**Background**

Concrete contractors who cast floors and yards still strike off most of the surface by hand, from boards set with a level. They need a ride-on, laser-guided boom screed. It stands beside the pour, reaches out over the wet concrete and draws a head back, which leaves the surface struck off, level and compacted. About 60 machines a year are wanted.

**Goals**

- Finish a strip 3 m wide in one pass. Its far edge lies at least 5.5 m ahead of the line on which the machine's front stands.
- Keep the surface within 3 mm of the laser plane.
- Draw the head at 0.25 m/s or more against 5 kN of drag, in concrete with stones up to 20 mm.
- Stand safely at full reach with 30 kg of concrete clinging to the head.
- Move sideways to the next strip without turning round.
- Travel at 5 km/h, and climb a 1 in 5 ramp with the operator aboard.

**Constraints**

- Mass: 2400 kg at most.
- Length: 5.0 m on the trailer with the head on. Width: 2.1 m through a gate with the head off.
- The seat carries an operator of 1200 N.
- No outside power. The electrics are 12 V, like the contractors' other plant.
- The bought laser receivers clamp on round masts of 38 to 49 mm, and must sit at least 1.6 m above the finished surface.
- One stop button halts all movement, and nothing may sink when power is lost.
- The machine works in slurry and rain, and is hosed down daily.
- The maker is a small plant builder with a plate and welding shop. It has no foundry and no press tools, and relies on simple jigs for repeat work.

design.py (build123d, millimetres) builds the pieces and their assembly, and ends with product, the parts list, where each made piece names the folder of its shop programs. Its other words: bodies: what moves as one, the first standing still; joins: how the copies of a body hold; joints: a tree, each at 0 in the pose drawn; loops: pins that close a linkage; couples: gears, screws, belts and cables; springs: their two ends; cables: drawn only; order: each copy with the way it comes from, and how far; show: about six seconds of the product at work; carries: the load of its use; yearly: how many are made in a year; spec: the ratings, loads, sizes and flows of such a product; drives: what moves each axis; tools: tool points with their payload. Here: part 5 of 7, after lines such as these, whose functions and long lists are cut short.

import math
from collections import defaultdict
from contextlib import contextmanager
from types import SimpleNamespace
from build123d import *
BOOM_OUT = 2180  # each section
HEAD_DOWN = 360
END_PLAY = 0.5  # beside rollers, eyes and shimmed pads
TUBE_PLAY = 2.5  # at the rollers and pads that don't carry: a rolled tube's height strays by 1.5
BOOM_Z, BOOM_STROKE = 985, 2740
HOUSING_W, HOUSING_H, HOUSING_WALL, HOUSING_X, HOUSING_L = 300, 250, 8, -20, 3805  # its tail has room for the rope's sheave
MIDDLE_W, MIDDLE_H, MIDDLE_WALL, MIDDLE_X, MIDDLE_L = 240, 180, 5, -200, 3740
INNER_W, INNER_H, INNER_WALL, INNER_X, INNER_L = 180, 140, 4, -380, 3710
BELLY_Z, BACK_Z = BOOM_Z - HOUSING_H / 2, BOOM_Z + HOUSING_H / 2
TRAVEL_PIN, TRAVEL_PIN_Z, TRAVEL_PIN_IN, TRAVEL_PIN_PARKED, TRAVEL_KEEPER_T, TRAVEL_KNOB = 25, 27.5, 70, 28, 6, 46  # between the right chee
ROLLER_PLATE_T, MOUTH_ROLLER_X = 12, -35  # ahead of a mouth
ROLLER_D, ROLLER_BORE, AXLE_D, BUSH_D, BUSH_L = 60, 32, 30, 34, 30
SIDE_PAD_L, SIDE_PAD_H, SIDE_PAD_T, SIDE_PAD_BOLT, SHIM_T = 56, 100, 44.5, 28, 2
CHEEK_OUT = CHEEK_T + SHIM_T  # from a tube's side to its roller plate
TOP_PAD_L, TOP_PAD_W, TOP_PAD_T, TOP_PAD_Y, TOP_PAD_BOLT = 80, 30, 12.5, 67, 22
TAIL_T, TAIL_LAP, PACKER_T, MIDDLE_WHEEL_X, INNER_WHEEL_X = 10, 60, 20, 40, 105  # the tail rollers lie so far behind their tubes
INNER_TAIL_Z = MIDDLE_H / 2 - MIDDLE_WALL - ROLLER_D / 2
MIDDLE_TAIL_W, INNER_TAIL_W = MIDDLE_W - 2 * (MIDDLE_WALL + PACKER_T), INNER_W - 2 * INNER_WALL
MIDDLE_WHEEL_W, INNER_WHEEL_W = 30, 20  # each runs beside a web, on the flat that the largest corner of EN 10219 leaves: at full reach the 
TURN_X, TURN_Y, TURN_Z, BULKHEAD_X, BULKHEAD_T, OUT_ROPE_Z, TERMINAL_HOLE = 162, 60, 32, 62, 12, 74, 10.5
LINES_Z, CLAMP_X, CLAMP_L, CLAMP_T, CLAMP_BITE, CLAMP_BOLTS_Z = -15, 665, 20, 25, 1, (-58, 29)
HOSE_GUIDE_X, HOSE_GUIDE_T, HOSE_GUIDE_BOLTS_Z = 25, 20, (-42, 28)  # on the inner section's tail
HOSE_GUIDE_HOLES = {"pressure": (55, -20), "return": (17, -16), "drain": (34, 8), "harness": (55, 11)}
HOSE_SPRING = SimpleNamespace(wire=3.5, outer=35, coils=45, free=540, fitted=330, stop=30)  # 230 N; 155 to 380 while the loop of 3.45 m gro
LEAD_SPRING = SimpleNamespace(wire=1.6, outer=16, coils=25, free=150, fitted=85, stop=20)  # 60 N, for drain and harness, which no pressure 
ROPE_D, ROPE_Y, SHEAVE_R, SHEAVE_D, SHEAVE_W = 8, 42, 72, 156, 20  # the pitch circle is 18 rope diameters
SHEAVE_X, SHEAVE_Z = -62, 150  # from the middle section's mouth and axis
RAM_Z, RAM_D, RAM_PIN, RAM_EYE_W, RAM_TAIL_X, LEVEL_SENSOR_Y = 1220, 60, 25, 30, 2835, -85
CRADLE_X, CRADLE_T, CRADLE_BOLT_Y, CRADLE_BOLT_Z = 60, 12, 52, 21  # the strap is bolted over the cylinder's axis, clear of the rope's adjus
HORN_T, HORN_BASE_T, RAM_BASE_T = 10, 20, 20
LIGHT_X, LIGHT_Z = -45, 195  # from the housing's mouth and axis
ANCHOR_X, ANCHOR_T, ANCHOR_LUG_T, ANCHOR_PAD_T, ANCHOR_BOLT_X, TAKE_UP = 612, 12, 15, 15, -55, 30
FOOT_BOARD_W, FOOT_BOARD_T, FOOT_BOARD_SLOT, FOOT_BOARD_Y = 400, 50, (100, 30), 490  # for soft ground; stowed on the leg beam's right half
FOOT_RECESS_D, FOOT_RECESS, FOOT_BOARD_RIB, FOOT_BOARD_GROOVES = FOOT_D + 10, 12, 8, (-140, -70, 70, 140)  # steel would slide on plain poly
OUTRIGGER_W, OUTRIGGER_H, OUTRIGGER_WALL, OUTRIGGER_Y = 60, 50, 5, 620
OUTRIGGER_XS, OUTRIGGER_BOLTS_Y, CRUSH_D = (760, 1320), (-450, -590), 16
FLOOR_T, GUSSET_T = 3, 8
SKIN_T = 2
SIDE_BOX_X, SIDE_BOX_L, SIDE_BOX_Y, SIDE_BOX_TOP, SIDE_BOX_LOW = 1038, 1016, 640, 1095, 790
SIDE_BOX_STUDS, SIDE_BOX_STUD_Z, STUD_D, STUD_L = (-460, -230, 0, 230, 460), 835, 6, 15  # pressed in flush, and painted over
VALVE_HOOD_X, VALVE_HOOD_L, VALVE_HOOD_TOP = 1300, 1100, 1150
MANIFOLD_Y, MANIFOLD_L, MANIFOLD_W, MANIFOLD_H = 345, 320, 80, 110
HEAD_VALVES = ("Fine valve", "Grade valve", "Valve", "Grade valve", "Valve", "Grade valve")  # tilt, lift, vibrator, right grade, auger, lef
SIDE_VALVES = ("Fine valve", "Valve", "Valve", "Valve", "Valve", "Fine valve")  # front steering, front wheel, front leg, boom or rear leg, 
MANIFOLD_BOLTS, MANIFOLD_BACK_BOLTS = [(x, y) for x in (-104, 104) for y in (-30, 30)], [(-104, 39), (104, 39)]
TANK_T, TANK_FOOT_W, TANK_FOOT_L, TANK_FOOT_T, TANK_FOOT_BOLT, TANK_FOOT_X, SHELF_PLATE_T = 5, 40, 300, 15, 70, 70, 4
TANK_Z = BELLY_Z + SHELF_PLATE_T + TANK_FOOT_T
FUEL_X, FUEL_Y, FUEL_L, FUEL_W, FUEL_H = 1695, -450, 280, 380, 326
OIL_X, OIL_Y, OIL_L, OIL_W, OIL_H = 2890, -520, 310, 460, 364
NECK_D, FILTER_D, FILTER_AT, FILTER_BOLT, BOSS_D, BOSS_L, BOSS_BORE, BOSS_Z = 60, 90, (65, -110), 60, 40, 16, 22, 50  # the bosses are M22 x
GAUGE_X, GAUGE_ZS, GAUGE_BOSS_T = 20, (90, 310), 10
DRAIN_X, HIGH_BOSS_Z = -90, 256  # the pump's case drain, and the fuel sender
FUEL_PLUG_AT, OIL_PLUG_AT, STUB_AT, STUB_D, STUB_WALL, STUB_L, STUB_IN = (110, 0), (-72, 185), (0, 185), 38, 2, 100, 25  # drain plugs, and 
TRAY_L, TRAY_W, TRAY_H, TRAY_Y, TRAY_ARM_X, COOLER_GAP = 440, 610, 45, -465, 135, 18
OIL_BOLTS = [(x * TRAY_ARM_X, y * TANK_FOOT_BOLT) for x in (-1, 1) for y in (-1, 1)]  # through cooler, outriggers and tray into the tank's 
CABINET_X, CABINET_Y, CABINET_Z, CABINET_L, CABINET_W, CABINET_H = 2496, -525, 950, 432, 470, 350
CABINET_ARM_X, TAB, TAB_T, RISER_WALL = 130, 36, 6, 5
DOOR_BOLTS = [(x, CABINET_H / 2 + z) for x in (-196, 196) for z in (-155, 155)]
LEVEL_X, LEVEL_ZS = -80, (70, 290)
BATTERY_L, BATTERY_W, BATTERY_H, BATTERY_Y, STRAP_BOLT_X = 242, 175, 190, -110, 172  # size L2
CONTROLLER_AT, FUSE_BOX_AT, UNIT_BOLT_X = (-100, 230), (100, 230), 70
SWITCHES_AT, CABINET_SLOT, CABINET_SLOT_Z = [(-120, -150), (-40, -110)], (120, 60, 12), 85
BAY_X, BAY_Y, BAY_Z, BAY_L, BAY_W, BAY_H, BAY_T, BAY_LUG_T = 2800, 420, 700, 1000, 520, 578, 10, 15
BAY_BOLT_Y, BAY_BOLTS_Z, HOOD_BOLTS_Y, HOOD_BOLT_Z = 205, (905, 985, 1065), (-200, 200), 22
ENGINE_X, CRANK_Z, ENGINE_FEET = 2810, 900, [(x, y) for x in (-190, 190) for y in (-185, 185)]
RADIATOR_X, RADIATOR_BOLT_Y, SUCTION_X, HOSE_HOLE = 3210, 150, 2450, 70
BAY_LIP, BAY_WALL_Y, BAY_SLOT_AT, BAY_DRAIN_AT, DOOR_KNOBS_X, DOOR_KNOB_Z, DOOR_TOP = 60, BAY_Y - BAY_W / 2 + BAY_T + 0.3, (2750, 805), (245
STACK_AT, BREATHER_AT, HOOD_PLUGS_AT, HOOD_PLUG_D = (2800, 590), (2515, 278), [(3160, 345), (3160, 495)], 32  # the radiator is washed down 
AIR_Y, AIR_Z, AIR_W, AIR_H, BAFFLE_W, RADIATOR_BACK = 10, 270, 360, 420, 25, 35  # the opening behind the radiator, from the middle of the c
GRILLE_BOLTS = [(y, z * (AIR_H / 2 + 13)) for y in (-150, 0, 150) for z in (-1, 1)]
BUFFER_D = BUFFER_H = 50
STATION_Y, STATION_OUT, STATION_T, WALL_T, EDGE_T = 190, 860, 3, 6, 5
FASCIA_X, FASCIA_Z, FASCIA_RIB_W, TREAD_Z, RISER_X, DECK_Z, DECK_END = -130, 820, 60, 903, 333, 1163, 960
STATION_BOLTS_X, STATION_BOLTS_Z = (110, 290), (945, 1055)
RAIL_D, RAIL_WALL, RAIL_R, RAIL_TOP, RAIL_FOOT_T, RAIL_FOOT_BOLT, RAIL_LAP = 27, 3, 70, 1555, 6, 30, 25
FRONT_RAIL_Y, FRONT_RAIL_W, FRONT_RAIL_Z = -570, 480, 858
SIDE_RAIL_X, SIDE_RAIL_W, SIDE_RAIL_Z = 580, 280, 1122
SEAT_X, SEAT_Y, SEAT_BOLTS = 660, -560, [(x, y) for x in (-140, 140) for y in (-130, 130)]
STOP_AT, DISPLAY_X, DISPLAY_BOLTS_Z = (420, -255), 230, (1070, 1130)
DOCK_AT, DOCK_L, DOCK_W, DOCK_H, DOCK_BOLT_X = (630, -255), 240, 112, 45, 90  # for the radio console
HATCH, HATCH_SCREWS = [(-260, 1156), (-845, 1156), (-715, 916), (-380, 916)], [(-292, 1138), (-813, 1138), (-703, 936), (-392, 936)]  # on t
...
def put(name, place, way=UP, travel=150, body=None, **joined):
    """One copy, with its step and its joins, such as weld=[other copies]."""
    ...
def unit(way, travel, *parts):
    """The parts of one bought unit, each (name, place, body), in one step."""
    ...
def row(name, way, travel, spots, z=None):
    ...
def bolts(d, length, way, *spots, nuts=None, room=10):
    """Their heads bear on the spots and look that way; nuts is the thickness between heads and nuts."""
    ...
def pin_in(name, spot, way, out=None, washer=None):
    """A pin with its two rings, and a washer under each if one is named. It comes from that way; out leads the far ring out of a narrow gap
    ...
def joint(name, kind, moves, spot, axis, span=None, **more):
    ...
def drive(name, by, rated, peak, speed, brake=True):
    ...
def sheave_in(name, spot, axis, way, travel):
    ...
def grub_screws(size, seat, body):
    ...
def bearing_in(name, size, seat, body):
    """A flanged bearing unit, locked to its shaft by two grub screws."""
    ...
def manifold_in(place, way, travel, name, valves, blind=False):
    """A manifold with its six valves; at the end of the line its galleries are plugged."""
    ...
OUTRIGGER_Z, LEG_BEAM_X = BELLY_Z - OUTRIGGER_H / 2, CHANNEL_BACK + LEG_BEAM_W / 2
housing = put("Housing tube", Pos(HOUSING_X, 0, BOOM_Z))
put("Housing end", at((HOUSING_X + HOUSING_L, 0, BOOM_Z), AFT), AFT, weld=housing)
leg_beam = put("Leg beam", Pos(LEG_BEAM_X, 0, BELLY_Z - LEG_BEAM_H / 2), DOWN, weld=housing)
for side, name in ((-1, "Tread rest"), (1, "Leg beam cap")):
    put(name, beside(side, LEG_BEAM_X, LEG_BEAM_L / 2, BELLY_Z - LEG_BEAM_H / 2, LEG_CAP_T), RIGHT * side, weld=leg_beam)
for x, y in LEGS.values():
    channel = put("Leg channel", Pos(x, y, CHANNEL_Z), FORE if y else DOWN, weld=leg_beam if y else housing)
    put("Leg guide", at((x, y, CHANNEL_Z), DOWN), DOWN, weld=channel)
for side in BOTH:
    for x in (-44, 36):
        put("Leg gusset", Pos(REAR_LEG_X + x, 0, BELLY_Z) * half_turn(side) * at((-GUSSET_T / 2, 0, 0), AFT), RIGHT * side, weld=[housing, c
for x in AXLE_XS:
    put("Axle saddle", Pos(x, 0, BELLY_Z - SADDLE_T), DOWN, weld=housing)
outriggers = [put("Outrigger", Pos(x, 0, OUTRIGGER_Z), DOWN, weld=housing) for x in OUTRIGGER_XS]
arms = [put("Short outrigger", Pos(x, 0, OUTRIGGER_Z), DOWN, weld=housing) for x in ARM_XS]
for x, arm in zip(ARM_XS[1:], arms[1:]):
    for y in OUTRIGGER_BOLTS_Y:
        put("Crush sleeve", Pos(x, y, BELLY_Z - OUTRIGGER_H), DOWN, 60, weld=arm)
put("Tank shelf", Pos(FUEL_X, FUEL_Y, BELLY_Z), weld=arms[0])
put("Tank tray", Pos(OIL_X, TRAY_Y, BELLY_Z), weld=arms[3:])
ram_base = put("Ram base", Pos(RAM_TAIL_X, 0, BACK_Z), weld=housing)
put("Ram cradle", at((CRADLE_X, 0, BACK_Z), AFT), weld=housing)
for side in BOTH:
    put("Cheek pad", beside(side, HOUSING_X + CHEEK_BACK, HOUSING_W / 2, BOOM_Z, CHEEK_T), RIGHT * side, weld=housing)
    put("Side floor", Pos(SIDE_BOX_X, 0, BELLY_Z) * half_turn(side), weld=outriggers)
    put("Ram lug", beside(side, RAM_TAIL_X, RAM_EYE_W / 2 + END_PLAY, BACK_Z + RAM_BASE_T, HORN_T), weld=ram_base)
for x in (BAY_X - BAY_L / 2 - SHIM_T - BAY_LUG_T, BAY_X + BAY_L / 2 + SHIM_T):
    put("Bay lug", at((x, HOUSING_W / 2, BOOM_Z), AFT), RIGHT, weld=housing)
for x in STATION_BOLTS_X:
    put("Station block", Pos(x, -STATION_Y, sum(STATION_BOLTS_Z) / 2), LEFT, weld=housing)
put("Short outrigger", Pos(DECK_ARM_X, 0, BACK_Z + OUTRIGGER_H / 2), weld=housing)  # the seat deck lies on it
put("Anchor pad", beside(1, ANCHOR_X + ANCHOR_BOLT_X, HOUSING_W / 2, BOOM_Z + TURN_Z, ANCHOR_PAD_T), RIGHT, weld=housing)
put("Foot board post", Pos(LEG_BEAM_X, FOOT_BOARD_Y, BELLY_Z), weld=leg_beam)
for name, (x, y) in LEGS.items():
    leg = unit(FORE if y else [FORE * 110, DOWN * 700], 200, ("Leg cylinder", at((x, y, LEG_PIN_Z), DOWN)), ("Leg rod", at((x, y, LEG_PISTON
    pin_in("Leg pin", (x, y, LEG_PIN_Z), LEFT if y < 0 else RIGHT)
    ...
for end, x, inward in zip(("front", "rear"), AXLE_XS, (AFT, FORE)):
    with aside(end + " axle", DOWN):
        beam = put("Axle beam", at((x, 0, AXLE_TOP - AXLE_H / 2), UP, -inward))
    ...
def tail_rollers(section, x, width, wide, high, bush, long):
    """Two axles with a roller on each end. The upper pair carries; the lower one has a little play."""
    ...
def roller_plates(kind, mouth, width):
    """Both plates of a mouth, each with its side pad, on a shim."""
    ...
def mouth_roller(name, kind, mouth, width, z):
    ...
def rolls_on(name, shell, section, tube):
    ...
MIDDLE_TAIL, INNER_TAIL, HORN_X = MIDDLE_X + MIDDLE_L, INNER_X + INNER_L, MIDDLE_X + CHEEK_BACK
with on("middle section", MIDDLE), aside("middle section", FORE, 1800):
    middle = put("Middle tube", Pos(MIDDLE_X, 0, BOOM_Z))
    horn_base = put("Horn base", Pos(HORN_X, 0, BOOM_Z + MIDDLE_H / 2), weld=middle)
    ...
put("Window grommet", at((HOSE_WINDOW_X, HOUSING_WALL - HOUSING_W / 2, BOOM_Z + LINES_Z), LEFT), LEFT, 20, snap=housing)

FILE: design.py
put("Hose clamp", at((CLAMP_X + CLAMP_L / 2, -HOUSING_W / 2, BOOM_Z), FORE, LEFT), LEFT, 60)
bolts(6, 35, LEFT, *[(CLAMP_X, -HOUSING_W / 2 - CLAMP_T, BOOM_Z + z) for z in CLAMP_BOLTS_Z])
roller_plates("Housing", HOUSING_X, HOUSING_W)
rolls_on("housing lower roller", mouth_roller("housing lower roller", "Housing", HOUSING_X, HOUSING_W, -(MIDDLE_H + ROLLER_D) / 2), "boom", middle)
mouth_roller("housing upper roller", "Housing", HOUSING_X, HOUSING_W, (MIDDLE_H + ROLLER_D) / 2 + TUBE_PLAY)

INNER_TOP = BOOM_Z + INNER_H / 2

OUT_ROPE_TAIL, IN_ROPE_TAIL = Vector(INNER_TAIL + BULKHEAD_X, ROPE_Y, BOOM_Z + OUT_ROPE_Z), Vector(INNER_TAIL + BULKHEAD_X + BULKHEAD_T, TURN_Y - SHEAVE_R, BOOM_Z + TURN_Z)
with on("inner section", INNER), aside("inner section", FORE, 1800):
    inner = put("Inner tube", Pos(INNER_X, 0, BOOM_Z))
    tilt_base = put("Tilt base", Pos(INNER_X + NOSE_L / 2, 0, INNER_TOP), weld=inner)
    tails, noses = [], {}
    for side in BOTH:
        tails.append(put("Inner tail plate", beside(side, INNER_TAIL, INNER_TAIL_W / 2 - TAIL_T, BOOM_Z, TAIL_T), AFT, weld=inner))
        noses[side] = put("Nose plate", beside(side, PIVOT_X, INNER_W / 2, PIVOT_Z, NOSE_T), RIGHT * side, weld=[inner, tilt_base])
        put("Tilt horn", Pos(0, TILT_Y, 0) * beside(side, TILT_BASE_X, TILT_EYE_W / 2 + END_PLAY, INNER_TOP + TILT_BASE_T, TILT_LUG_T), weld=tilt_base)
    put("Tail bulkhead", at((OUT_ROPE_TAIL.X, 0, BOOM_Z), AFT), AFT, weld=tails)
    for side in BOTH:
        put("Pivot bush", at((PIVOT_X, side * (INNER_W / 2 + NOSE_T), PIVOT_Z), RIGHT * side), RIGHT * side, 40, press=noses[side])
    for spot, way in ((OUT_ROPE_TAIL, FORE), (IN_ROPE_TAIL, AFT)):
        put("Rope terminal", at(spot, way), UP if way == FORE else AFT, 100)
        put("Nut M10", at(spot - way * BULKHEAD_T, -way), -way, 30)
    guide = Vector(INNER_TAIL + HOSE_GUIDE_X - HOSE_GUIDE_T / 2, 0, BOOM_Z)
    put("Hose guide", at(guide, AFT), DOWN)
    for out in (LEFT, RIGHT):
        bolts(6, 25, out, *[guide + out * INNER_TAIL_W / 2 + (HOSE_GUIDE_T / 2, 0, z) for z in HOSE_GUIDE_BOLTS_Z])
    for line, (y, z) in HOSE_GUIDE_HOLES.items():  # a spring round each line presses on a stop that grips it
        kind, size = ("Hose", HOSE_SPRING) if line in ("pressure", "return") else ("Lead", LEAD_SPRING)
        seat = guide + (0, y, z)
        spring = put(kind + " spring", at(seat, FORE), FORE, INNER_L + 60)
        put(kind + " stop", at(seat + FORE * size.fitted, FORE), FORE, INNER_L)
        springs.append({"copy": spring, "from": [now.body, point(seat)], "to": [now.body, point(seat + FORE * size.fitted)]})
    for name, shell in tail_rollers("Inner", INNER_TAIL + INNER_WHEEL_X, INNER_TAIL_W, INNER_WHEEL_W, INNER_TAIL_Z, "Sheave bush", SHEAVE_W):
        rolls_on(name, shell, "inner boom", middle)

with on("middle section", MIDDLE):
    joint("inner boom", "slide", "inner section", (MIDDLE_X, 0, BOOM_Z), FORE, [-BOOM_OUT, BOOM_STROKE - BOOM_OUT])
    couples.insert(0, {"follows": "inner boom", "drive": "boom", "ratio": 1, "cable": True})  # by two ropes, one for each way
    for side in BOTH:
        put("Top pad", Pos(HORN_X, side * TOP_PAD_Y, INNER_TOP + TUBE_PLAY), FORE)
        bolts(5, 35, UP, *[(HORN_X + x * TOP_PAD_BOLT, side * TOP_PAD_Y, BOOM_Z + MIDDLE_H / 2 + HORN_BASE_T) for x in BOTH])
    roller_plates("Middle", MIDDLE_X, MIDDLE_W)
    rolls_on("middle lower roller", mouth_roller("middle lower roller", "Middle", MIDDLE_X, MIDDLE_W, -(INNER_H + ROLLER_D) / 2), "inner boom", inner)
    mouth_turn = Vector(MIDDLE_X + SHEAVE_X, ROPE_Y, BOOM_Z + SHEAVE_Z)
    sheave_in("mouth sheave", mouth_turn, RIGHT, FORE, 150)
    for name, end in (("Long spacer", LEFT), ("Short spacer", RIGHT)):
        put(name, at(mouth_turn + end * (SHEAVE_W + END_PLAY) / 2, end), FORE)
    pin_in("Middle axle", mouth_turn + LEFT * ROPE_Y, RIGHT)
    lock = Vector(HORN_X, MIDDLE_W / 2 + CHEEK_OUT + ROLLER_PLATE_T, BOOM_Z + TRAVEL_PIN_Z)
    with aside("travel pin", RIGHT, 100):  # parked; for travel, with the boom home, it goes in the other way round
        keeper = put("Travel keeper", at(lock + RIGHT * TRAVEL_KEEPER_T, LEFT))
        put("Travel pin", at(lock, RIGHT), RIGHT, weld=keeper)
    put("Door knob", at(lock + (-TRAVEL_KNOB, TRAVEL_KEEPER_T, 0), RIGHT), RIGHT, 40)

OUT_ROPE_END, IN_ROPE_END = Vector(CRADLE_X - TAKE_UP, ROPE_Y, BOOM_Z + SHEAVE_Z + SHEAVE_R), Vector(ANCHOR_X + ANCHOR_LUG_T, TURN_Y + SHEAVE_R, BOOM_Z + TURN_Z)
with aside("rope adjuster", FORE, 60):  # it draws both ropes taut
    put("Rope adjuster", at(OUT_ROPE_END, FORE))
    put("Nut M10", at(OUT_ROPE_END + AFT * TAKE_UP, FORE), AFT, 50)
put("Nut M10", at(OUT_ROPE_END + AFT * (TAKE_UP + CRADLE_T), AFT), AFT, 40)
ANCHOR_Y = HOUSING_W / 2 + ANCHOR_PAD_T
with aside("rope anchor", RIGHT, 100):
    anchor = put("Rope anchor", beside(1, ANCHOR_X, ANCHOR_Y, IN_ROPE_END.Z, ANCHOR_T))
    put("Anchor lug", at(IN_ROPE_END + FORE * ANCHOR_LUG_T, AFT), LEFT, weld=anchor)
    put("Rope terminal", at(IN_ROPE_END, AFT), AFT, 50)
    put("Nut M10", at(IN_ROPE_END + FORE * ANCHOR_LUG_T, FORE, UP), FORE, 40)
bolts(12, 25, RIGHT, *[(ANCHOR_X + ANCHOR_BOLT_X, ANCHOR_Y + ANCHOR_T, IN_ROPE_END.Z + z * 20) for z in BOTH])

ram = unit(UP, 200, ("Boom cylinder", at((RAM_TAIL_X, 0, RAM_Z), FORE, UP)), ("Boom rod", at((RAM_TAIL_X - RAM_PISTON - BOOM_OUT, 0, RAM_Z), FORE, UP), "middle section"))
drive("boom", ram, 14500, 14500, 250)  # pulling, at the 145 bar of its relief
pin_in("Ram pin", (RAM_TAIL_X, 0, RAM_Z), LEFT)
with on("middle section", MIDDLE):
    pin_in("Ram pin", (HORN_X, 0, RAM_Z), LEFT)
put("Ram strap", at((CRADLE_X - 6, 0, RAM_Z), AFT))
bolts(10, 16, FORE, *[(CRADLE_X - 6, y * CRADLE_BOLT_Y, RAM_Z + CRADLE_BOLT_Z) for y in BOTH])
put("Pressure gauge", at((RAM_TAIL_X - 2728, 0, RAM_Z + 66), UP, RIGHT))
put("Tilt sensor", Pos(RAM_TAIL_X, LEVEL_SENSOR_Y, BACK_Z + RAM_BASE_T) * Rot(0, 0, 90))  # the frame is levelled by it
bolts(6, 16, UP, *[(RAM_TAIL_X + x * TILT_SENSOR_BOLT, LEVEL_SENSOR_Y, BACK_Z + RAM_BASE_T + 5) for x in BOTH])
put("Antenna", Pos(RAM_TAIL_X - 2680, 0, RAM_Z + 66))

# ---- the carriage on the boom's nose
BOX = at((GUIDE_X - SLEEVE_D / 2 - WEB_T, BOX_Y, BOX_Z), FORE, LEFT)
TIP_BLOCK = at((TIP_BLOCK_X, TIP_BLOCK_Y, TIP_BLOCK_Z), RIGHT, DOWN)
with on("carriage", INNER):
    with aside("carriage", FORE):
        face = put("Carriage face", at((CARRIAGE_X - FACE_T, 0, CARRIAGE_Z), AFT))
        put("Lift post", Pos(POST_X, 0, CARRIAGE_Z), FORE, weld=face)
        sleeves = {}
        for side in BOTH:
            put("Tilt lug", Pos(0, TILT_Y, 0) * beside(side, TILT_ROD_X, TILT_EYE_W / 2 + END_PLAY, TILT_Z, TILT_LUG_T), FORE, weld=face)
            cheek = put("Carriage cheek", beside(side, CARRIAGE_X, CARRIAGE_Y, CARRIAGE_Z, CARRIAGE_T), AFT, weld=face)
            webs = [put("Carriage web", Pos(GUIDE_X, 0, 0) * half_turn(side) * at((x, 0, CARRIAGE_Z), AFT), RIGHT * side, weld=cheek) for x in (-SLEEVE_D / 2 - WEB_T, SLEEVE_D / 2)]
            sleeves[side] = put("Guide sleeve", Pos(GUIDE_X, side * GUIDE_Y, SLEEVE_Z) * half_turn(side), RIGHT * side, weld=webs)
        for side in BOTH:
            for z, end in ((SLEEVE_Z, DOWN), (SLEEVE_Z + SLEEVE_L, UP)):
                bush = put("Guide bush", at((GUIDE_X, side * GUIDE_Y, z), end), end, 70, press=sleeves[side])
                put("Rod wiper", at(Vector(GUIDE_X, side * GUIDE_Y, z) + end * (GUIDE_FLANGE_T - WIPER_T), end), end, 20, press=bush)
                put("Bush screw", at(Vector(GUIDE_X, side * (GUIDE_Y + SLEEVE_D / 2), z) - end * KEEPER_Z, RIGHT * side), RIGHT * side, 20)
        with on(shift=BOX):
            put("Driver box", Pos())
            row("Sealing washer", UP, 50, [(0, y * BOX_BOLT_Z, 3) for y in BOTH])
            bolts(6, 10, UP, *[(0, y * BOX_BOLT_Z, 4) for y in BOTH])
            put("Driver board", Pos(0, 0, BOARD_POST))
            bolts(3, 8, UP, *[(x, y, BOARD_POST + BOARD_T) for x, y in BOARD_HOLES])
            put("Driver box lid", Pos(0, 0, BOX_DEPTH))
            bolts(4, 12, UP, *[(x, y, BOX_DEPTH + 3) for x, y in LID_SCREWS])
        manifold_in(TIP_BLOCK, FORE, 150, "head manifold", HEAD_VALVES, blind=True)
        bolts(8, 30, AFT, *[(CARRIAGE_X, TIP_BLOCK_Y + z, TIP_BLOCK_Z + x) for x, z in MANIFOLD_BACK_BOLTS])
    pin_in("Pivot pin", (PIVOT_X, 0, PIVOT_Z), LEFT, out=DOWN * 150)
with on("inner section", INNER):
    joint("pitch", "hinge", "carriage", (PIVOT_X, 0, PIVOT_Z), RIGHT, [-7, 7])
    tilt_base_pin, tilt_rod_pin = Vector(TILT_BASE_X, TILT_Y, TILT_Z), Vector(TILT_ROD_X, TILT_Y, TILT_Z)
    tilt = unit(UP, 150, ("Tilt cylinder", at(tilt_base_pin, FORE, UP), "tilt barrel"), ("Tilt rod", at(tilt_base_pin + FORE * (TILT_PISTON + TILT_STROKE / 2), FORE, UP), "tilt rod"))
    pin_in("Tilt pin", tilt_base_pin, LEFT)
    joint("tilt swing", "hinge", "tilt barrel", tilt_base_pin, RIGHT, [-3, 3])
    with on("tilt barrel"):
        joint("tilt", "slide", "tilt rod", tilt_base_pin, FORE, [-35, 35])
    with on("carriage"):
        pin_in("Tilt pin", tilt_rod_pin, LEFT, out=UP * 200)
    loops.append({"between": ["tilt rod", "carriage"], "at": point(tilt_rod_pin), "axis": heading(RIGHT)})
    drive("tilt", tilt, 16900, 22600, 15)  # pulling and pushing, at 180 bar
with on("carriage", INNER):
    lift = unit(FORE, 250, ("Lift cylinder", at((POST_X, 0, LIFT_TOP_Z), DOWN)), ("Lift rod", at((POST_X, 0, LIFT_TOP_Z - LIFT_PISTON - HEAD_DOWN), DOWN), "lift beam"))
    pin_in("Post pin", (POST_X, 0, LIFT_TOP_Z), LEFT)
    joint("lift", "slide", "lift beam", (GUIDE_X, 0, SLEEVE_Z), UP, [HEAD_DOWN - LIFT_STROKE, HEAD_DOWN])
    drive("lift", lift, 15900, 19700, 100)  # pulling, at 145 and 180 bar; under 5 kN of drag, weight and the guides' friction ask 13.2 kN at most

# ---- the lift beam with its guides and grade cylinders
BEAM_TOP, BEAM_LOW = BEAM_Z + BEAM_W / 2, BEAM_Z - BEAM_W / 2
with on("lift beam", LOWERED):
    with aside("lift beam", DOWN, 450):
        beam = put("Lift beam", Pos(GUIDE_X, 0, BEAM_Z))
        rods, ends = {}, {}
        for side in BOTH:
            ends[side] = put("Beam end", beside(side, GUIDE_X, BEAM_L / 2, BEAM_Z, BEAM_END_T), RIGHT * side, weld=beam)
            put("Grade seat", Pos(GUIDE_X, side * GRADE_Y, BEAM_TOP), weld=beam)
            put("Lift lug", beside(side, POST_X, LIFT_EYE_W / 2 + END_PLAY, LIFT_EYE_Z, LUG_T), FORE, weld=beam)
            put("Slide box", Pos(SLIDE_X, side * GRADE_Y, SLIDE_BOX_Z), AFT, weld=beam)
        for side in BOTH:
            for out in (FORE, AFT):
                for z, end in zip(SLIDE_PADS_Z, (DOWN, UP)):
                    face = Vector(SLIDE_X, side * GRADE_Y, SLIDE_BOX_Z + z) + out * SLIDE_BOX_L / 2
                    put("Slide pad", at(face - out * SLIDE_BOX_WALL, -out), end, 60)
                    row("Pad screw", out, 26, [face + RIGHT * y * SLIDE_BOLT_Y for y in BOTH])
            put("Beam cap", at((GUIDE_X, side * (BEAM_L / 2 + BEAM_END_T), BEAM_Z), RIGHT * side), RIGHT * side, 30, press=ends[side])
        row("Angle coupler", RIGHT, 30, [(GUIDE_X + x, -BEAM_L / 2, BEAM_Z + z) for x, z in COUPLERS_AT])
        row("Bulkhead nut", LEFT, 30, [(GUIDE_X + x, -BEAM_L / 2 - BEAM_END_T, BEAM_Z + z) for x, z in COUPLERS_AT])
        row("Coupler", RIGHT, 50, [(GUIDE_X + x, BEAM_L / 2 + BEAM_END_T, BEAM_Z + z) for x, z in COUPLERS_AT[:2]])
        row("Bulkhead nut", LEFT, 30, [(GUIDE_X + x, BEAM_L / 2, BEAM_Z + z) for x, z in COUPLERS_AT[:2]])
        for side, name in SIDES.items():
            foot = Pos(GUIDE_X, side * GUIDE_Y, BEAM_LOW + BEAM_WALL)
            with aside(name + " guide rod", UP, 150):
                rods[side] = put("Guide rod", foot)
                put("Guide plug", foot, DOWN, 50, weld=rods[side])
            bolts(16, 30, DOWN, (GUIDE_X, side * GUIDE_Y, BEAM_LOW))
            grade = unit(UP, 300, ("Grade cylinder", at((GUIDE_X, side * GRADE_Y, GRADE_TOP), DOWN)), ("Grade rod", at((GUIDE_X, side * GRADE_Y, GRADE_PISTON_Z), DOWN, RIGHT), name + " grade rod"))
            bolts(8, 20, UP, *[(GUIDE_X + x, side * GRADE_Y + y, BEAM_TOP + GRADE_SEAT_T + GRADE_FLANGE_T) for x, y in square_of(GRADE_BOLT)])
            joint(name + " grade", "slide", name + " grade rod", (GUIDE_X, side * GRADE_Y, BEAM_Z), UP, [-GRADE_STROKE / 2, GRADE_STROKE / 2])
            drive(name + " grade", grade, 5000, 20000, 100)
    pin_in("Lift pin", (POST_X, 0, LIFT_EYE_Z), LEFT)
    for side in BOTH:
        put("Guide cap", Pos(GUIDE_X, side * GUIDE_Y, GUIDE_TOP), press=rods[side])

# ---- the head: plow, auger and vibrator
AUGER, SHAKER, VIBRATOR_TOP = Vector(AUGER_X, 0, AUGER_Z), Vector(SHAKER_X, 0, SHAKER_Z), SOLE_Z + VIBRATOR_H
FOOT_LOW = VIBRATOR_TOP + BUFFER_BLOCK_H + BUFFER_H


def rib_pair(name, y, beam):
    return [put(name, Pos(0, y, 0) * beside(side, HEAD_X, RIB_GAP / 2, HEAD_Z, RIB_T), UP + FORE, weld=beam) for side in BOTH]


def wing_gusset(wing, root, tip):
    """Level on the wing's fore face, from just beyond its bend."""
    way = (Vector(*tip) - Vector(*root)).normalized()
    out = UP.cross(way) * math.copysign(1, way.Y)
    put("Wing gusset", at(Vector(*root, WING_GUSSET_Z) + way * 15, way.cross(out), way), out, 60, weld=wing)

with on("head", LOWERED):
    with aside("head", DOWN, 250):
        beam = put("Head beam", Pos(HEAD_X, 0, HEAD_Z))
        put("Auger skirt", at((HEAD_X - HEAD_W / 2 + 2 * HEAD_WALL + 2, 0, HEAD_Z - (HEAD_H + SKIRT_H) / 2), AFT), DOWN, weld=beam)
        put("Sensor pad", Pos(*TILT_SENSOR_AT, DECK_TOP), weld=beam)
        for y in PLOW_BOLTS_Y:
            put("Plow pad", at((HEAD_X + HEAD_W / 2, y, HEAD_Z), AFT), AFT, weld=beam)
        posts = {}
        for side in BOTH:
            put("Head cap", beside(side, HEAD_X, HEAD_L / 2, HEAD_Z, HEAD_CAP_T), RIGHT * side, weld=beam)
            cheeks = rib_pair("Yoke cheek", side * GRADE_Y, beam)
            posts[side] = put("Slide post", Pos(SLIDE_X, side * GRADE_Y, DECK_TOP), weld=[beam, *cheeks])
            for end in (FORE, AFT):
                lug = at(Vector(GUIDE_X, side * GRADE_Y, GRADE_PIN_Z) + end * (GRADE_EYE_W / 2 + GRADE_EYE_PLAY), end)
                put("Yoke lug" if side < 0 else "Slotted yoke lug", lug, weld=cheeks)
            put("Arm foot", Pos(VIBRATOR_X, side * ARM_Y, FOOT_LOW), DOWN, weld=rib_pair("Vibrator arm", side * ARM_Y, beam))
            put("Beam rib", beside(side, HEAD_X, RIB_Y, HEAD_Z, RIB_T), UP + FORE, weld=beam)
            base = put("Mast foot", Pos(HEAD_X, side * (HEAD_L - MAST_FOOT_W) / 2, DECK_TOP), weld=beam)
            holder = put("Mast socket", Pos(MAST_X, side * MAST_Y, MAST_Z) * half_turn(side), weld=base)
            put("Socket gusset", at((MAST_X + SOCKET_W / 2, side * MAST_Y + RIB_T / 2, MAST_Z), LEFT), weld=[base, holder])
            put("Knob boss", at((MAST_X, side * (MAST_Y + SOCKET_W / 2), MAST_Z + KNOB_Z), RIGHT * side), RIGHT * side, 30, weld=holder)
        for side in BOTH:
            for out in (FORE, AFT):
                put("Wear strip", at(Vector(SLIDE_X, side * GRADE_Y, SLIDE_TOP - STRIP_L / 2) + out * SLIDE_W / 2, out), out, 20, glue=posts[side])
            tie = Vector(HEAD_X + ARM_TIE[0], side * ARM_Y, HEAD_Z + ARM_TIE[1])
            put("Arm tie", at(tie + LEFT * RIB_GAP / 2, RIGHT))
            bolts(10, 90, LEFT, tie + LEFT * (RIB_GAP / 2 + RIB_T), nuts=RIB_GAP + 2 * RIB_T)
        put("Tilt sensor", Pos(*TILT_SENSOR_AT, DECK_TOP + 8))
        bolts(6, 12, UP, *[(TILT_SENSOR_AT[0], TILT_SENSOR_AT[1] + y * TILT_SENSOR_BOLT, DECK_TOP + 13) for y in BOTH])

        with on("auger"), aside("auger", DOWN, 200):
            core = put("Auger tube", at(AUGER + LEFT * AUGER_L / 2, RIGHT))
            put("Auger flight", at(AUGER + LEFT * (AUGER_D * FLIGHT_TURNS + FLIGHT_T) / 2, RIGHT), RIGHT, AUGER_L + 20, weld=core)
            put("Auger stub", at(AUGER + LEFT * AUGER_L / 2, LEFT), LEFT, weld=core)
            put("Auger hub", at(AUGER + RIGHT * AUGER_L / 2, RIGHT, UP), RIGHT, weld=core)
        coupling = AUGER + RIGHT * (HEAD_END + END_T + COUPLING_AT)
        put("Bearing plate", beside(-1, HEAD_X, HEAD_END, HEAD_Z, END_T), LEFT)
        bolts(10, 20, LEFT, *[(HEAD_X + x, -HEAD_END - END_T, HEAD_Z) for x in END_BOLTS_X])
        bearing_in("Auger", UCFL205, at(AUGER + LEFT * (HEAD_END + END_T), LEFT), "auger")
        bolts(12, 40, LEFT, *[AUGER + (x * UCFL205.bolts / 2, -HEAD_END - END_T - UCFL205.flange, 0) for x in BOTH], nuts=UCFL205.flange + END_T)
        seat = at(AUGER + RIGHT * HEAD_END, LEFT, FORE)
        with aside("auger drive end", RIGHT, 120):
            plate = put("Drive plate", beside(1, HEAD_X, HEAD_END, HEAD_Z, END_T))
            put("Motor mount", at(AUGER + RIGHT * (HEAD_END + END_T), RIGHT), RIGHT, weld=plate)
            unit(LEFT, 80, ("Auger bearing housing", seat), ("Auger bearing outer ring", seat), ("Auger bearing inner ring", seat, "auger"))
            bolts(12, 40, LEFT, *[AUGER + (x * UCFL205.bolts / 2, HEAD_END - UCFL205.flange, 0) for x in BOTH], nuts=UCFL205.flange + END_T)
        bolts(10, 20, RIGHT, *[(HEAD_X + x, HEAD_END + END_T, HEAD_Z) for x in END_BOLTS_X])
        grub_screws(UCFL205, seat, "auger")
        with on("auger"):
            put("Auger key", at(coupling + (0, COUPLING_HUB / 2, AUGER_KEY_X), UP, RIGHT), UP, 80)
            put("Auger coupling", at(coupling, RIGHT, UP), RIGHT, 130)
        flange = AUGER + RIGHT * (HEAD_END + END_T + MOUNT_L)
        drive("auger", unit(RIGHT, 100, ("Auger motor", at(flange, RIGHT, FORE)), ("Auger motor shaft", at(flange, RIGHT, DOWN), "auger")), 150, 230, 1500, False)
        bolts(12, 40, RIGHT, *[flange + (x * SAE_A / 2, 14, 0) for x in BOTH], nuts=14 + MOUNT_T)
        joint("auger", "hinge", "auger", AUGER, LEFT)
        with aside("motor wing", RIGHT + FORE, 150), on(shift=Pos(HEAD_X, HEAD_END + END_T, 0)):
            wing_gusset(put("Motor wing", Pos(0, 0, HEAD_Z)), *MOTOR_WING)
        bolts(8, 12, RIGHT, *[(HEAD_X + x, HEAD_END + END_T + PLOW_T, HEAD_Z + z) for x, z in WING_BOLTS])

        with aside("plow", AFT, 100):
            put("Plow", at((PLOW_X, 0, SOLE_Z), LEFT))
            with on(shift=Pos(PLOW_X + PLOW_T, -PLOW_L / 2 - 5, 0)):
                wing_gusset(put("Plow wing", Pos(0, 0, SOLE_Z), AFT), (0, 0), PLOW_WING)
            bolts(10, 20, AFT, *[(PLOW_X + 2 * PLOW_T, y, z) for y, z in PLOW_WING_BOLTS], nuts=2 * PLOW_T)
        bolts(10, 16, AFT, *[(PLOW_X + PLOW_T, y, HEAD_Z) for y in PLOW_BOLTS_Y])

        with aside("vibrator", DOWN, 300):
            sole = put("Vibrator plate", Pos(VIBRATOR_X, 0, SOLE_Z))
            put("Shaker base", Pos(SHAKER_X, 0, VIBRATOR_TOP), weld=sole)
            for side in BOTH:
                put("Vibrator cap", beside(side, VIBRATOR_X, VIBRATOR_L / 2 - VIBRATOR_CAP_T, SOLE_Z, VIBRATOR_CAP_T), RIGHT * side, weld=sole)
                put("Buffer block", Pos(VIBRATOR_X, side * ARM_Y, VIBRATOR_TOP), weld=sole)
                put("Shaker foot", Pos(SHAKER_X - SHAKER_L / 2, side * SHAKER_FOOT_Y, VIBRATOR_TOP), weld=sole)
            shields = [Vector(VIBRATOR_X - BUFFER_BLOCK_L / 2, side * ARM_Y, VIBRATOR_TOP + BUFFER_BLOCK_H / 2) for side in BOTH]
            row("Block shield", FORE, 50, shields)
            bolts(6, 12, FORE, *[spot + (-GUARD_T, y * SHIELD_BOLT_Y, 0) for spot in shields for y in BOTH])
            row("Buffer", UP, 50, [(VIBRATOR_X + x * BUFFER_X, y * ARM_Y, FOOT_LOW - BUFFER_H) for x in BOTH for y in BOTH])
            face = SHAKER_W / 2 + SHAKER_T
            for side, name in ((-1, "Bearing cheek"), (1, "Motor cheek")):
                if side > 0:
                    with on("shaker"), aside("shaker rotor", RIGHT):
                        rotor = put("Shaker shaft", at(SHAKER, RIGHT, UP))
                        for end in BOTH:
                            put("Shaker weight", at(SHAKER + RIGHT * (end * (WEIGHT_T / 2 + 1) - WEIGHT_T / 2), RIGHT, DOWN), RIGHT * end, weld=rotor)
                put(name, beside(side, SHAKER_X, SHAKER_W / 2, SHAKER_Z, SHAKER_T), UP, 300)
                bolts(10, 35, RIGHT * side, *[(SHAKER_X + x * SHAKER_BOLT_X, side * face, VIBRATOR_TOP + 27) for x in BOTH])
            bearing_in("Shaker", UCFL204, at(SHAKER + LEFT * face, LEFT, UP), "shaker")
            bolts(10, 25, LEFT, *[SHAKER + (0, -face - UCFL204.flange, z * UCFL204.bolts / 2) for z in BOTH])
            seat = at(SHAKER + RIGHT * face, RIGHT, UP)
            drive("vibrator", unit(RIGHT, 80, ("Shaker motor", seat), ("Shaker motor shaft", seat, "shaker")), 8, 10, 18000, False)
            bolts(10, 25, RIGHT, *[SHAKER + (0, face + 14, z * SAE_AA / 2) for z in BOTH])
            put("Set screw", at(SHAKER + (0, 26, 16.5), UP), body="shaker")
            joint("vibrator", "hinge", "shaker", SHAKER, RIGHT)
            with aside("shaker guard", UP, 300), on(shift=Pos(SHAKER_X - SHAKER_L / 2, 0, VIBRATOR_TOP)):
                guard = put("Shaker guard", Pos())
                put("Guard back", at((GUARD_L, 0, 0), AFT), DOWN, 50, weld=guard)
            front = Vector(SHAKER_X - SHAKER_L / 2 - GUARD_T, 0, VIBRATOR_TOP)
            bolts(6, 16, FORE, *[front + (0, y * (SHAKER_W + SHAKER_T) / 2, z) for y in BOTH for z in GUARD_BOLTS_Z], *[front + (0, end * y, GUARD_SCREW_Z) for end in BOTH for y in GUARD_SCREWS_Y])
        bolts(10, 20, UP, *[(VIBRATOR_X + x * BUFFER_X, y * ARM_Y, FOOT_LOW + ARM_FOOT_T) for x in BOTH for y in BOTH])
    for side, body in ((-1, "head"), (1, "grade block")):
        spot = Vector(GUIDE_X, side * GRADE_Y, GRADE_PIN_Z)
        with on(body):
            blocks = [put("Grade block", at(spot + end * (GRADE_EYE_W / 2 + GRADE_EYE_PLAY), end), [end * 16, UP * 70]) for end in (FORE, AFT) if side > 0]
            pivot = pin_in("Grade pin", spot, FORE, washer="Grade washer")
            joins.extend([slider, pivot, "press"] for slider in blocks)
    with on("left grade rod"):
        joint("roll", "hinge", "head", (GUIDE_X, -GRADE_Y, GRADE_PIN_Z), AFT, [-5, 5])
    joint("grade block", "slide", "grade block", spot, RIGHT, [-GRADE_SLIP, GRADE_SLIP])
    loops.append({"between": ["grade block", "right grade rod"], "at": point(spot), "axis": heading(AFT)})

    for side, name in SIDES.items():  # the masts with their laser receivers
        out, foot = RIGHT * side, Vector(MAST_X, side * MAST_Y, 0)
        mast = put("Mast tube", Pos(foot + UP * MAST_Z), UP, 260)
        put("Mast plug", Pos(foot + UP * (MAST_Z + MAST_L)), UP, 30, press=mast)
        put("Mast knob", at(foot + UP * (MAST_Z + KNOB_Z) + out * (MAST_D / 2 + 30), out), out, 50)
        with aside(name + " staff", UP, 350):
            collar = put("Mast collar", Pos(foot + UP * STAFF_Z) * Rot(0, 0, -90))
            staff = put("Mast staff", Pos(foot + UP * STAFF_Z), weld=collar)
        put("Mast lever", at(foot + UP * (STAFF_Z - COLLAR_L / 4) + AFT * (MAST_D / 2 + 20), AFT, DOWN), AFT, 40)
        eye = at(foot + UP * RECEIVER_Z, UP, -out)
        receiver = unit(UP, 400, ("Receiver", eye), ("Receiver window", eye))
        joins.append([receiver[0], staff, "clamp"])
        put("Staff plug", Pos(foot + UP * (STAFF_Z + STAFF_L)), UP, 30, press=staff)

# ---- the power unit
BAY_FLOOR = BAY_Z + BAY_T
with aside("engine bay", RIGHT, 150):
    cradle = put("Engine cradle", Pos(BAY_X, BAY_Y, BAY_Z))
    wall = put("Bay wall", at((0, BAY_WALL_Y, 0), LEFT), LEFT, weld=cradle)
    for x, z in (BAY_SLOT_AT, BAY_DRAIN_AT):
        put("Cable grommet", at((x, BAY_WALL_Y, z), LEFT), LEFT, 20, snap=wall)
HOOD_BOLTS = {end: [Vector(BAY_X + end * BAY_L / 2, BAY_Y + y, BAY_Z + BAY_H + SKIN_T - HOOD_BOLT_Z) for y in HOOD_BOLTS_Y] for end in BOTH}
for spot, way in (((BAY_X - BAY_L / 2 + BAY_T, BAY_Y, CRANK_Z), FORE), ((SUCTION_X, BAY_Y, BAY_FLOOR), DOWN)):
    put("Hose grommet", at(spot, way), way, 20, snap=cradle)
for x in (BAY_X - BAY_L / 2 - SHIM_T, BAY_X + BAY_L / 2):
    put("Bay shim", at((x, HOUSING_W / 2, BOOM_Z), AFT), RIGHT, 100)
for end in (FORE, AFT):
    bolts(10, 25, -end, *[Vector(BAY_X, BAY_BOLT_Y, z) + end * (BAY_L / 2 - BAY_T) for z in BAY_BOLTS_Z])
with aside("engine", UP, 650):
    put("Engine", Pos(ENGINE_X, BAY_Y, ENGINE_Z))
    put("Pump", at((ENGINE_X - 250, BAY_Y, CRANK_Z), FORE, LEFT), FORE, 80)
    bolts(12, 30, FORE, *[(ENGINE_X - 264, BAY_Y + y * 73, CRANK_Z) for y in BOTH])
    row("Buffer", DOWN, 50, [(ENGINE_X + x, BAY_Y + y, BAY_FLOOR) for x, y in ENGINE_FEET], UP)
    bolts(10, 20, UP, *[(ENGINE_X + x, BAY_Y + y, ENGINE_Z + 8) for x, y in ENGINE_FEET])
row("Nut M10", DOWN, 40, [(ENGINE_X + x, BAY_Y + y, BAY_Z) for x, y in ENGINE_FEET])
put("Radiator", Pos(RADIATOR_X, BAY_Y, BAY_FLOOR), [AFT * 30, UP * 650])
bolts(8, 25, DOWN, *[(RADIATOR_X, BAY_Y + y * RADIATOR_BOLT_Y, BAY_Z) for y in BOTH])
put("Radiator baffle", at((RADIATOR_X + RADIATOR_BACK, BAY_Y + AIR_Y, BAY_Z + AIR_Z), AFT), UP, 600, glue=cradle)
GRILLE = Vector(BAY_X + BAY_L / 2, BAY_Y + AIR_Y, BAY_Z + AIR_Z)
put("Radiator grille", at(GRILLE, AFT), AFT, 50)
bolts(6, 10, AFT, *[GRILLE + (SKIN_T, y, z) for y, z in GRILLE_BOLTS])
hood = put("Engine hood", at((BAY_X, BAY_Y, BAY_Z + BAY_H + SKIN_T), DOWN), UP, 600)
for x, y in HOOD_PLUGS_AT:
    put("Hood plug", Pos(x, y, BAY_Z + BAY_H + SKIN_T), UP, 20, snap=hood)
for end, spots in HOOD_BOLTS.items():
    bolts(6, 10, AFT * end, *[spot + AFT * end * SKIN_T for spot in spots])
put("Exhaust stack", Pos(*STACK_AT, ENGINE_Z + 540), clamp="Engine-1")
put("Precleaner", Pos(*BREATHER_AT, ENGINE_Z + 540), clamp="Engine-1")
put("Engine door", Pos(BAY_X, BAY_Y + BAY_W / 2, BAY_Z), [DOWN * 30, RIGHT * 100])
row("Door knob", RIGHT, 40, [(BAY_X + x, BAY_Y + BAY_W / 2 + SKIN_T, BAY_Z + DOOR_KNOB_Z) for x in DOOR_KNOBS_X])


def tank(kind, width, foot_x, high_x, plug_at):
    """About the middle of its bottom."""
    shell = put(kind + " tank shell", Pos())
    wrap = put(kind + " tank wrap", Pos(), AFT, 400, weld=shell)
    for x, z in ((0, BOSS_Z), (high_x, HIGH_BOSS_Z)):
        put("Tank boss", at((x, width / 2, z), RIGHT), RIGHT, weld=shell)
    for x in BOTH:
        put("Tank foot", at((x * foot_x, 0, 0), DOWN), DOWN, weld=wrap)
    put("Tank boss", at((*plug_at, 0), DOWN), DOWN, weld=wrap)
    put("Drain plug", at((*plug_at, -BOSS_L), DOWN), DOWN, 30)
    return shell, wrap


with aside("fuel tank", UP), on(shift=Pos(FUEL_X, FUEL_Y, TANK_Z)):
    shell, wrap = tank("Fuel", FUEL_W, TANK_FOOT_X, 0, FUEL_PLUG_AT)
    put("Filler neck", Pos(0, 0, FUEL_H), weld=wrap)
    put("Fuel sender", at((0, FUEL_W / 2 + BOSS_L, HIGH_BOSS_Z), RIGHT), RIGHT, 80)
    put("Hose adaptor", at((0, FUEL_W / 2 + BOSS_L, BOSS_Z), RIGHT), RIGHT, 40)
    put("Filler cap", Pos(0, 0, FUEL_H))
bolts(8, 16, DOWN, *[(FUEL_X + x * TANK_FOOT_X, FUEL_Y + y * TANK_FOOT_BOLT, BELLY_Z) for x in BOTH for y in BOTH])
with aside("oil tank", UP), on(shift=Pos(OIL_X, OIL_Y, TANK_Z)):
    shell, wrap = tank("Oil", OIL_W, TRAY_ARM_X, DRAIN_X, OIL_PLUG_AT)
    put("Suction stub", Pos(*STUB_AT, STUB_IN - STUB_L), DOWN, 50, weld=wrap)
    put("Filter flange", Pos(*FILTER_AT, OIL_H), weld=wrap)
    for z in GAUGE_ZS:
        put("Gauge boss", at((GAUGE_X, -OIL_W / 2, z), LEFT), LEFT, weld=shell)
    put("Hose adaptor", at((DRAIN_X, OIL_W / 2 + BOSS_L, HIGH_BOSS_Z), RIGHT), RIGHT, 40)
    put("Oil thermometer", at((0, OIL_W / 2 + BOSS_L, BOSS_Z), RIGHT), RIGHT, 60)
    put("Return filter", Pos(*FILTER_AT, OIL_H + 10), UP, 250)
    bolts(8, 20, UP, *[(FILTER_AT[0] + x, FILTER_AT[1] + y, OIL_H + 22) for x, y in circle_of(4, FILTER_BOLT, 45)])
    put("Oil gauge", at((GAUGE_X, -OIL_W / 2 - GAUGE_BOSS_T, sum(GAUGE_ZS) / 2), LEFT), LEFT)
    row("Gauge bolt", LEFT, 30, [(GAUGE_X, -OIL_W / 2 - GAUGE_BOSS_T - 10, z) for z in GAUGE_ZS])
COOLER = Pos(OIL_X, OIL_Y, BELLY_Z - OUTRIGGER_H - COOLER_GAP)
unit(DOWN, 150, ("Cooler core", COOLER), ("Cooler fan", COOLER))
bolts(8, 90, DOWN, *[(OIL_X + x, OIL_Y + y, BELLY_Z - OUTRIGGER_H - COOLER_GAP - 8) for x, y in OIL_BOLTS])

# ---- the electrical cabinet
CABINET = Pos(CABINET_X, CABINET_Y, CABINET_Z)
with aside("cabinet", UP), on(shift=CABINET):
    floor = put("Cabinet floor", Pos())
    shell = put("Cabinet shell", Pos(), weld=floor)
    back = put("Cabinet back", at((0, CABINET_W / 2, 0), LEFT), RIGHT, weld=[floor, shell])
    for x, z in DOOR_BOLTS:
        put("Cabinet tab", at((x, TAB_T - CABINET_W / 2, z), LEFT), LEFT, weld=shell)
    for side in (1, -1):
        put("Cabinet tab", Pos(0, BATTERY_Y, 0) * beside(side, 0, BATTERY_W / 2, SKIN_T + TAB / 2, TAB_T), LEFT, CABINET_W, weld=floor)  # the battery stands between them
    for x in BOTH:
        put("Cabinet riser", Pos(x * CABINET_ARM_X, OIL_Y - CABINET_Y, (BELLY_Z - CABINET_Z) / 2), DOWN, weld=floor)
    for name, (x, z) in (("Controller", CONTROLLER_AT), ("Fuse box", FUSE_BOX_AT)):
        put("Cable grommet", at((x, CABINET_W / 2 - SKIN_T, CABINET_SLOT_Z), RIGHT), RIGHT, 20, snap=back)
        put(name, at((x, CABINET_W / 2 - SKIN_T, z), LEFT), LEFT, CABINET_W)
        bolts(6, 16, LEFT, *[(x + side * UNIT_BOLT_X, CABINET_W / 2 - SKIN_T - 6, z) for side in BOTH], nuts=6 + SKIN_T)
    for name, (x, y) in zip(("Isolator", "Key switch"), SWITCHES_AT):
        put(name, Pos(x, y, CABINET_H))
        put("Switch nut", at((x, y, CABINET_H - SKIN_T), DOWN), [DOWN * 50, LEFT * 200])
    put("Battery", Pos(0, BATTERY_Y, SKIN_T), [UP * 45, LEFT * 300])
    put("Battery strap", Pos(0, BATTERY_Y, SKIN_T), [UP * 40, LEFT * 200])
    bolts(8, 16, UP, *[(x * STRAP_BOLT_X, BATTERY_Y, SKIN_T + 3) for x in BOTH], nuts=SKIN_T + 3, room=60)
    with aside("cabinet door", LEFT, 100):
        put("Cabinet door", at((0, -CABINET_W / 2, 0), LEFT))
        put("Fuel indicator", at((LEVEL_X, -CABINET_W / 2, sum(LEVEL_ZS) / 2), RIGHT), RIGHT)
        bolts(6, 20, LEFT, *[(LEVEL_X, -CABINET_W / 2 - SKIN_T, z) for z in LEVEL_ZS], nuts=SKIN_T + 10)
    bolts(6, 10, LEFT, *[(x, -CABINET_W / 2 - SKIN_T, z) for x, z in DOOR_BOLTS])
for y, out in zip(OUTRIGGER_BOLTS_Y, (RIGHT, LEFT)):
    for x in (CABINET_X - CABINET_ARM_X, CABINET_X + CABINET_ARM_X):
        bolts(8, 70, DOWN, (x, y, BELLY_Z - OUTRIGGER_H))
        put("Nut M8", Pos(x, y, BELLY_Z + RISER_WALL), [UP * 20, out * 90])

# ---- the operator's station
def rail(name, foot, out, width, across):
    """A hoop with a foot welded to each leg; foot lies between them on the wall that they are bolted to."""
    legs = [Vector(foot) + across * (end * width / 2) for end in BOTH]
    with aside(name.lower(), out, 100):
        tube = put(name, Pos(Vector(foot) + out * (RAIL_FOOT_T + RAIL_D / 2) + DOWN * RAIL_LAP) * at((0, 0, 0), UP, across))
        for leg in legs:
            put("Rail foot", at(leg, out, across), -out, weld=tube)
            put("Rail plug", at(leg + out * (RAIL_FOOT_T + RAIL_D / 2) + DOWN * RAIL_LAP, DOWN), DOWN, 30, press=tube)
    return [leg + out * RAIL_FOOT_T + across * (end * RAIL_FOOT_BOLT) for leg in legs for end in BOTH]


with aside("station", [LEFT * 5, UP * 450]):
    sheet = put("Station plate", Pos())
    wall = put("Station wall", at((0, -STATION_Y, 0), LEFT), RIGHT, weld=sheet)
    put("Deck gusset", at((0, -STATION_OUT, 0), LEFT), LEFT, weld=sheet)
    edge = put("Tread edge", at((0, -STATION_OUT, 0), LEFT), LEFT, weld=sheet)
    put("Fascia rib", Pos(FASCIA_X + STATION_T + FASCIA_RIB_W / 2, -(STATION_OUT + STATION_Y + WALL_T) / 2, FASCIA_Z), DOWN, weld=[sheet, wall, edge])
    put("Step bracket", Pos(STEP_X, 0, 0), LEFT)
    bolts(10, 25, LEFT, *[(STEP_X, -STATION_OUT - 2 * EDGE_T, z) for z in BRACKET_BOLTS_Z], nuts=2 * EDGE_T)
    put("Step", Pos(STEP_X, STEP_Y, STEP_Z), LEFT)
    for out in (FORE, AFT):
        bolts(8, 20, out, *[Vector(STEP_X, STEP_Y + y, STEP_BOLT_Z) + out * STEP_W / 2 for y in STEP_BOLTS_Y], nuts=EDGE_T + STEP_T)
    put("Leg guard", at((FASCIA_X - EDGE_T, 0, 0), AFT), FORE)
    bolts(8, 20, FORE, *[(FASCIA_X - EDGE_T, y, z) for y, z in LEG_GUARD_BOLTS], nuts=EDGE_T + STATION_T)
    bolts(8, 20, FORE, *rail("Front rail", (FASCIA_X, FRONT_RAIL_Y, FRONT_RAIL_Z), FORE, FRONT_RAIL_W, RIGHT), nuts=RAIL_FOOT_T + STATION_T)
    bolts(8, 25, LEFT, *rail("Side rail", (SIDE_RAIL_X, -STATION_OUT - EDGE_T, SIDE_RAIL_Z), LEFT, SIDE_RAIL_W, AFT), nuts=RAIL_FOOT_T + EDGE_T)
    put("Seat", Pos(SEAT_X, SEAT_Y, DECK_Z), UP, 500)
    bolts(8, 16, DOWN, *[(SEAT_X + x, SEAT_Y + y, DECK_Z - STATION_T) for x, y in SEAT_BOLTS])
    unit(UP, 100, ("Stop box", Pos(*STOP_AT, DECK_Z)), ("Stop button", Pos(*STOP_AT, DECK_Z)))
    bolts(6, 12, DOWN, *[(STOP_AT[0] + x * 24, STOP_AT[1], DECK_Z - STATION_T) for x in BOTH])
    dock = put("Console dock", Pos(*DOCK_AT, DECK_Z))
    bolts(6, 16, UP, *[(DOCK_AT[0] + x * DOCK_BOLT_X, DOCK_AT[1], DECK_Z + SKIN_T) for x in BOTH], nuts=SKIN_T + STATION_T)
    put("Riser hatch", at((RISER_X - SKIN_T, 0, 0), AFT), FORE)
    bolts(6, 16, FORE, *[(RISER_X - SKIN_T, y, z) for y, z in HATCH_SCREWS], nuts=SKIN_T + STATION_T)
    put("Display", at((DISPLAY_X, -STATION_Y - WALL_T, sum(DISPLAY_BOLTS_Z) / 2), LEFT), LEFT)
    bolts(8, 25, LEFT, *[(DISPLAY_X, -STATION_Y - WALL_T - 8, z) for z in DISPLAY_BOLTS_Z], nuts=8 + WALL_T)
bolts(12, 30, LEFT, *[(x, -STATION_Y - WALL_T, z) for x in STATION_BOLTS_X for z in STATION_BOLTS_Z])
put("Console", Pos(*DOCK_AT, DECK_Z + SKIN_T), [UP * 50, RIGHT * 70, UP * 300], rests=dock)

# ---- the valves in the side boxes
for side, name in SIDES.items():
    with on(shift=Pos(SIDE_BOX_X, 0, 0) * half_turn(side)):
        manifold_in(Pos(0, MANIFOLD_Y, BELLY_Z + FLOOR_T), RIGHT, 600, name + " manifold", SIDE_VALVES)
        bolts(10, 16, DOWN, *[(x, MANIFOLD_Y + y, BELLY_Z) for x, y in MANIFOLD_BOLTS])
        cover, x, top, studs_x = ("Side cover", 0, SIDE_BOX_TOP, SIDE_BOX_STUDS) if side < 0 else ("Valve hood", VALVE_HOOD_X - SIDE_BOX_X, VALVE_HOOD_TOP, SIDE_BOX_STUDS[1:])
        studs = [Vector(x, SIDE_BOX_Y, SIDE_BOX_STUD_Z) for x in studs_x]
        with aside(cover.lower(), RIGHT, 550):
            skin = put(cover, at((x, (SIDE_BOX_Y + HOUSING_W / 2 + 2) / 2, top), DOWN, FORE))
            for spot in studs:
                put("Cover stud", at(spot, LEFT), RIGHT, 30, press=skin)
        row("Nut M6", LEFT, 30, [spot + LEFT * (SKIN_T + FLOOR_T) for spot in studs])

# ---- the foot boards, stowed on the front leg beam
under = leg_beam
for k in range(3):
    under = put("Foot board", Pos(LEG_BEAM_X, FOOT_BOARD_Y, BELLY_Z + k * FOOT_BOARD_T), rests=under)
recess_floor = Vector(LEG_BEAM_X, FOOT_BOARD_Y, BELLY_Z + 3 * FOOT_BOARD_T - FOOT_RECESS)
put("Foot board keeper", Pos(recess_floor), rests=under)
put("Mast knob", Pos(recess_floor + UP * EDGE_T), UP, 50)

# ---- two work lights
for side in BOTH:
    out, spot = RIGHT * side, Vector(HOUSING_X + LIGHT_X, side * (HOUSING_W / 2 + CHEEK_OUT), BOOM_Z + LIGHT_Z)
    lamp = at(spot + out * ROLLER_PLATE_T, out)
    unit(out, 100, ("Work light", lamp), ("Work light lens", lamp))
    bolts(8, 25, -out, spot)


# ======================================================================== ropes, hoses and wires

cables = []
RUBBER, RED = "black rubber", "red plastic"


def along(body, base, *corners):
    """Corners of a cable's way that move with this body."""
    return [(body, (base * Pos(corner)).position) for corner in corners]


def fixed(*corners):
    return along("frame", FRAME, *corners)


def through(corners, r):
    """Points and directions along straight runs, with a bend of radius r at each corner."""
    spots = [spot for _, spot in corners]
    ways = [(b - a).normalized() for a, b in zip(spots, spots[1:])]
    marks = [(corners[0][0], spots[0], ways[0])]
    for (body, spot), a, b in zip(corners[1:], ways, ways[1:]):
        half = math.radians(a.get_angle(b)) / 2
        marks.append((body, spot - a * (r * math.tan(half)), a))
        if half > 0.3:
            marks.append((body, spot + (b - a).normalized() * (r / math.cos(half) - r), (a + b).normalized()))
        marks.append((body, spot + b * (r * math.tan(half)), b))
    marks.append((corners[-1][0], spots[-1], ways[-1]))
    return [mark for mark, after in zip(marks, marks[1:]) if (mark[1] - after[1]).length > 1] + marks[-1:]


def draw(d, finish, marks):
    cables.append({"d": d, "finish": finish, "through": [[body, [round(v, 2) for v in spot], [round(v, 4) for v in way]] for body, spot, way in marks]})


def lay(d, corners, finish=RUBBER, r=None):
    draw(d, finish, through(corners, r or 3.7 * d))
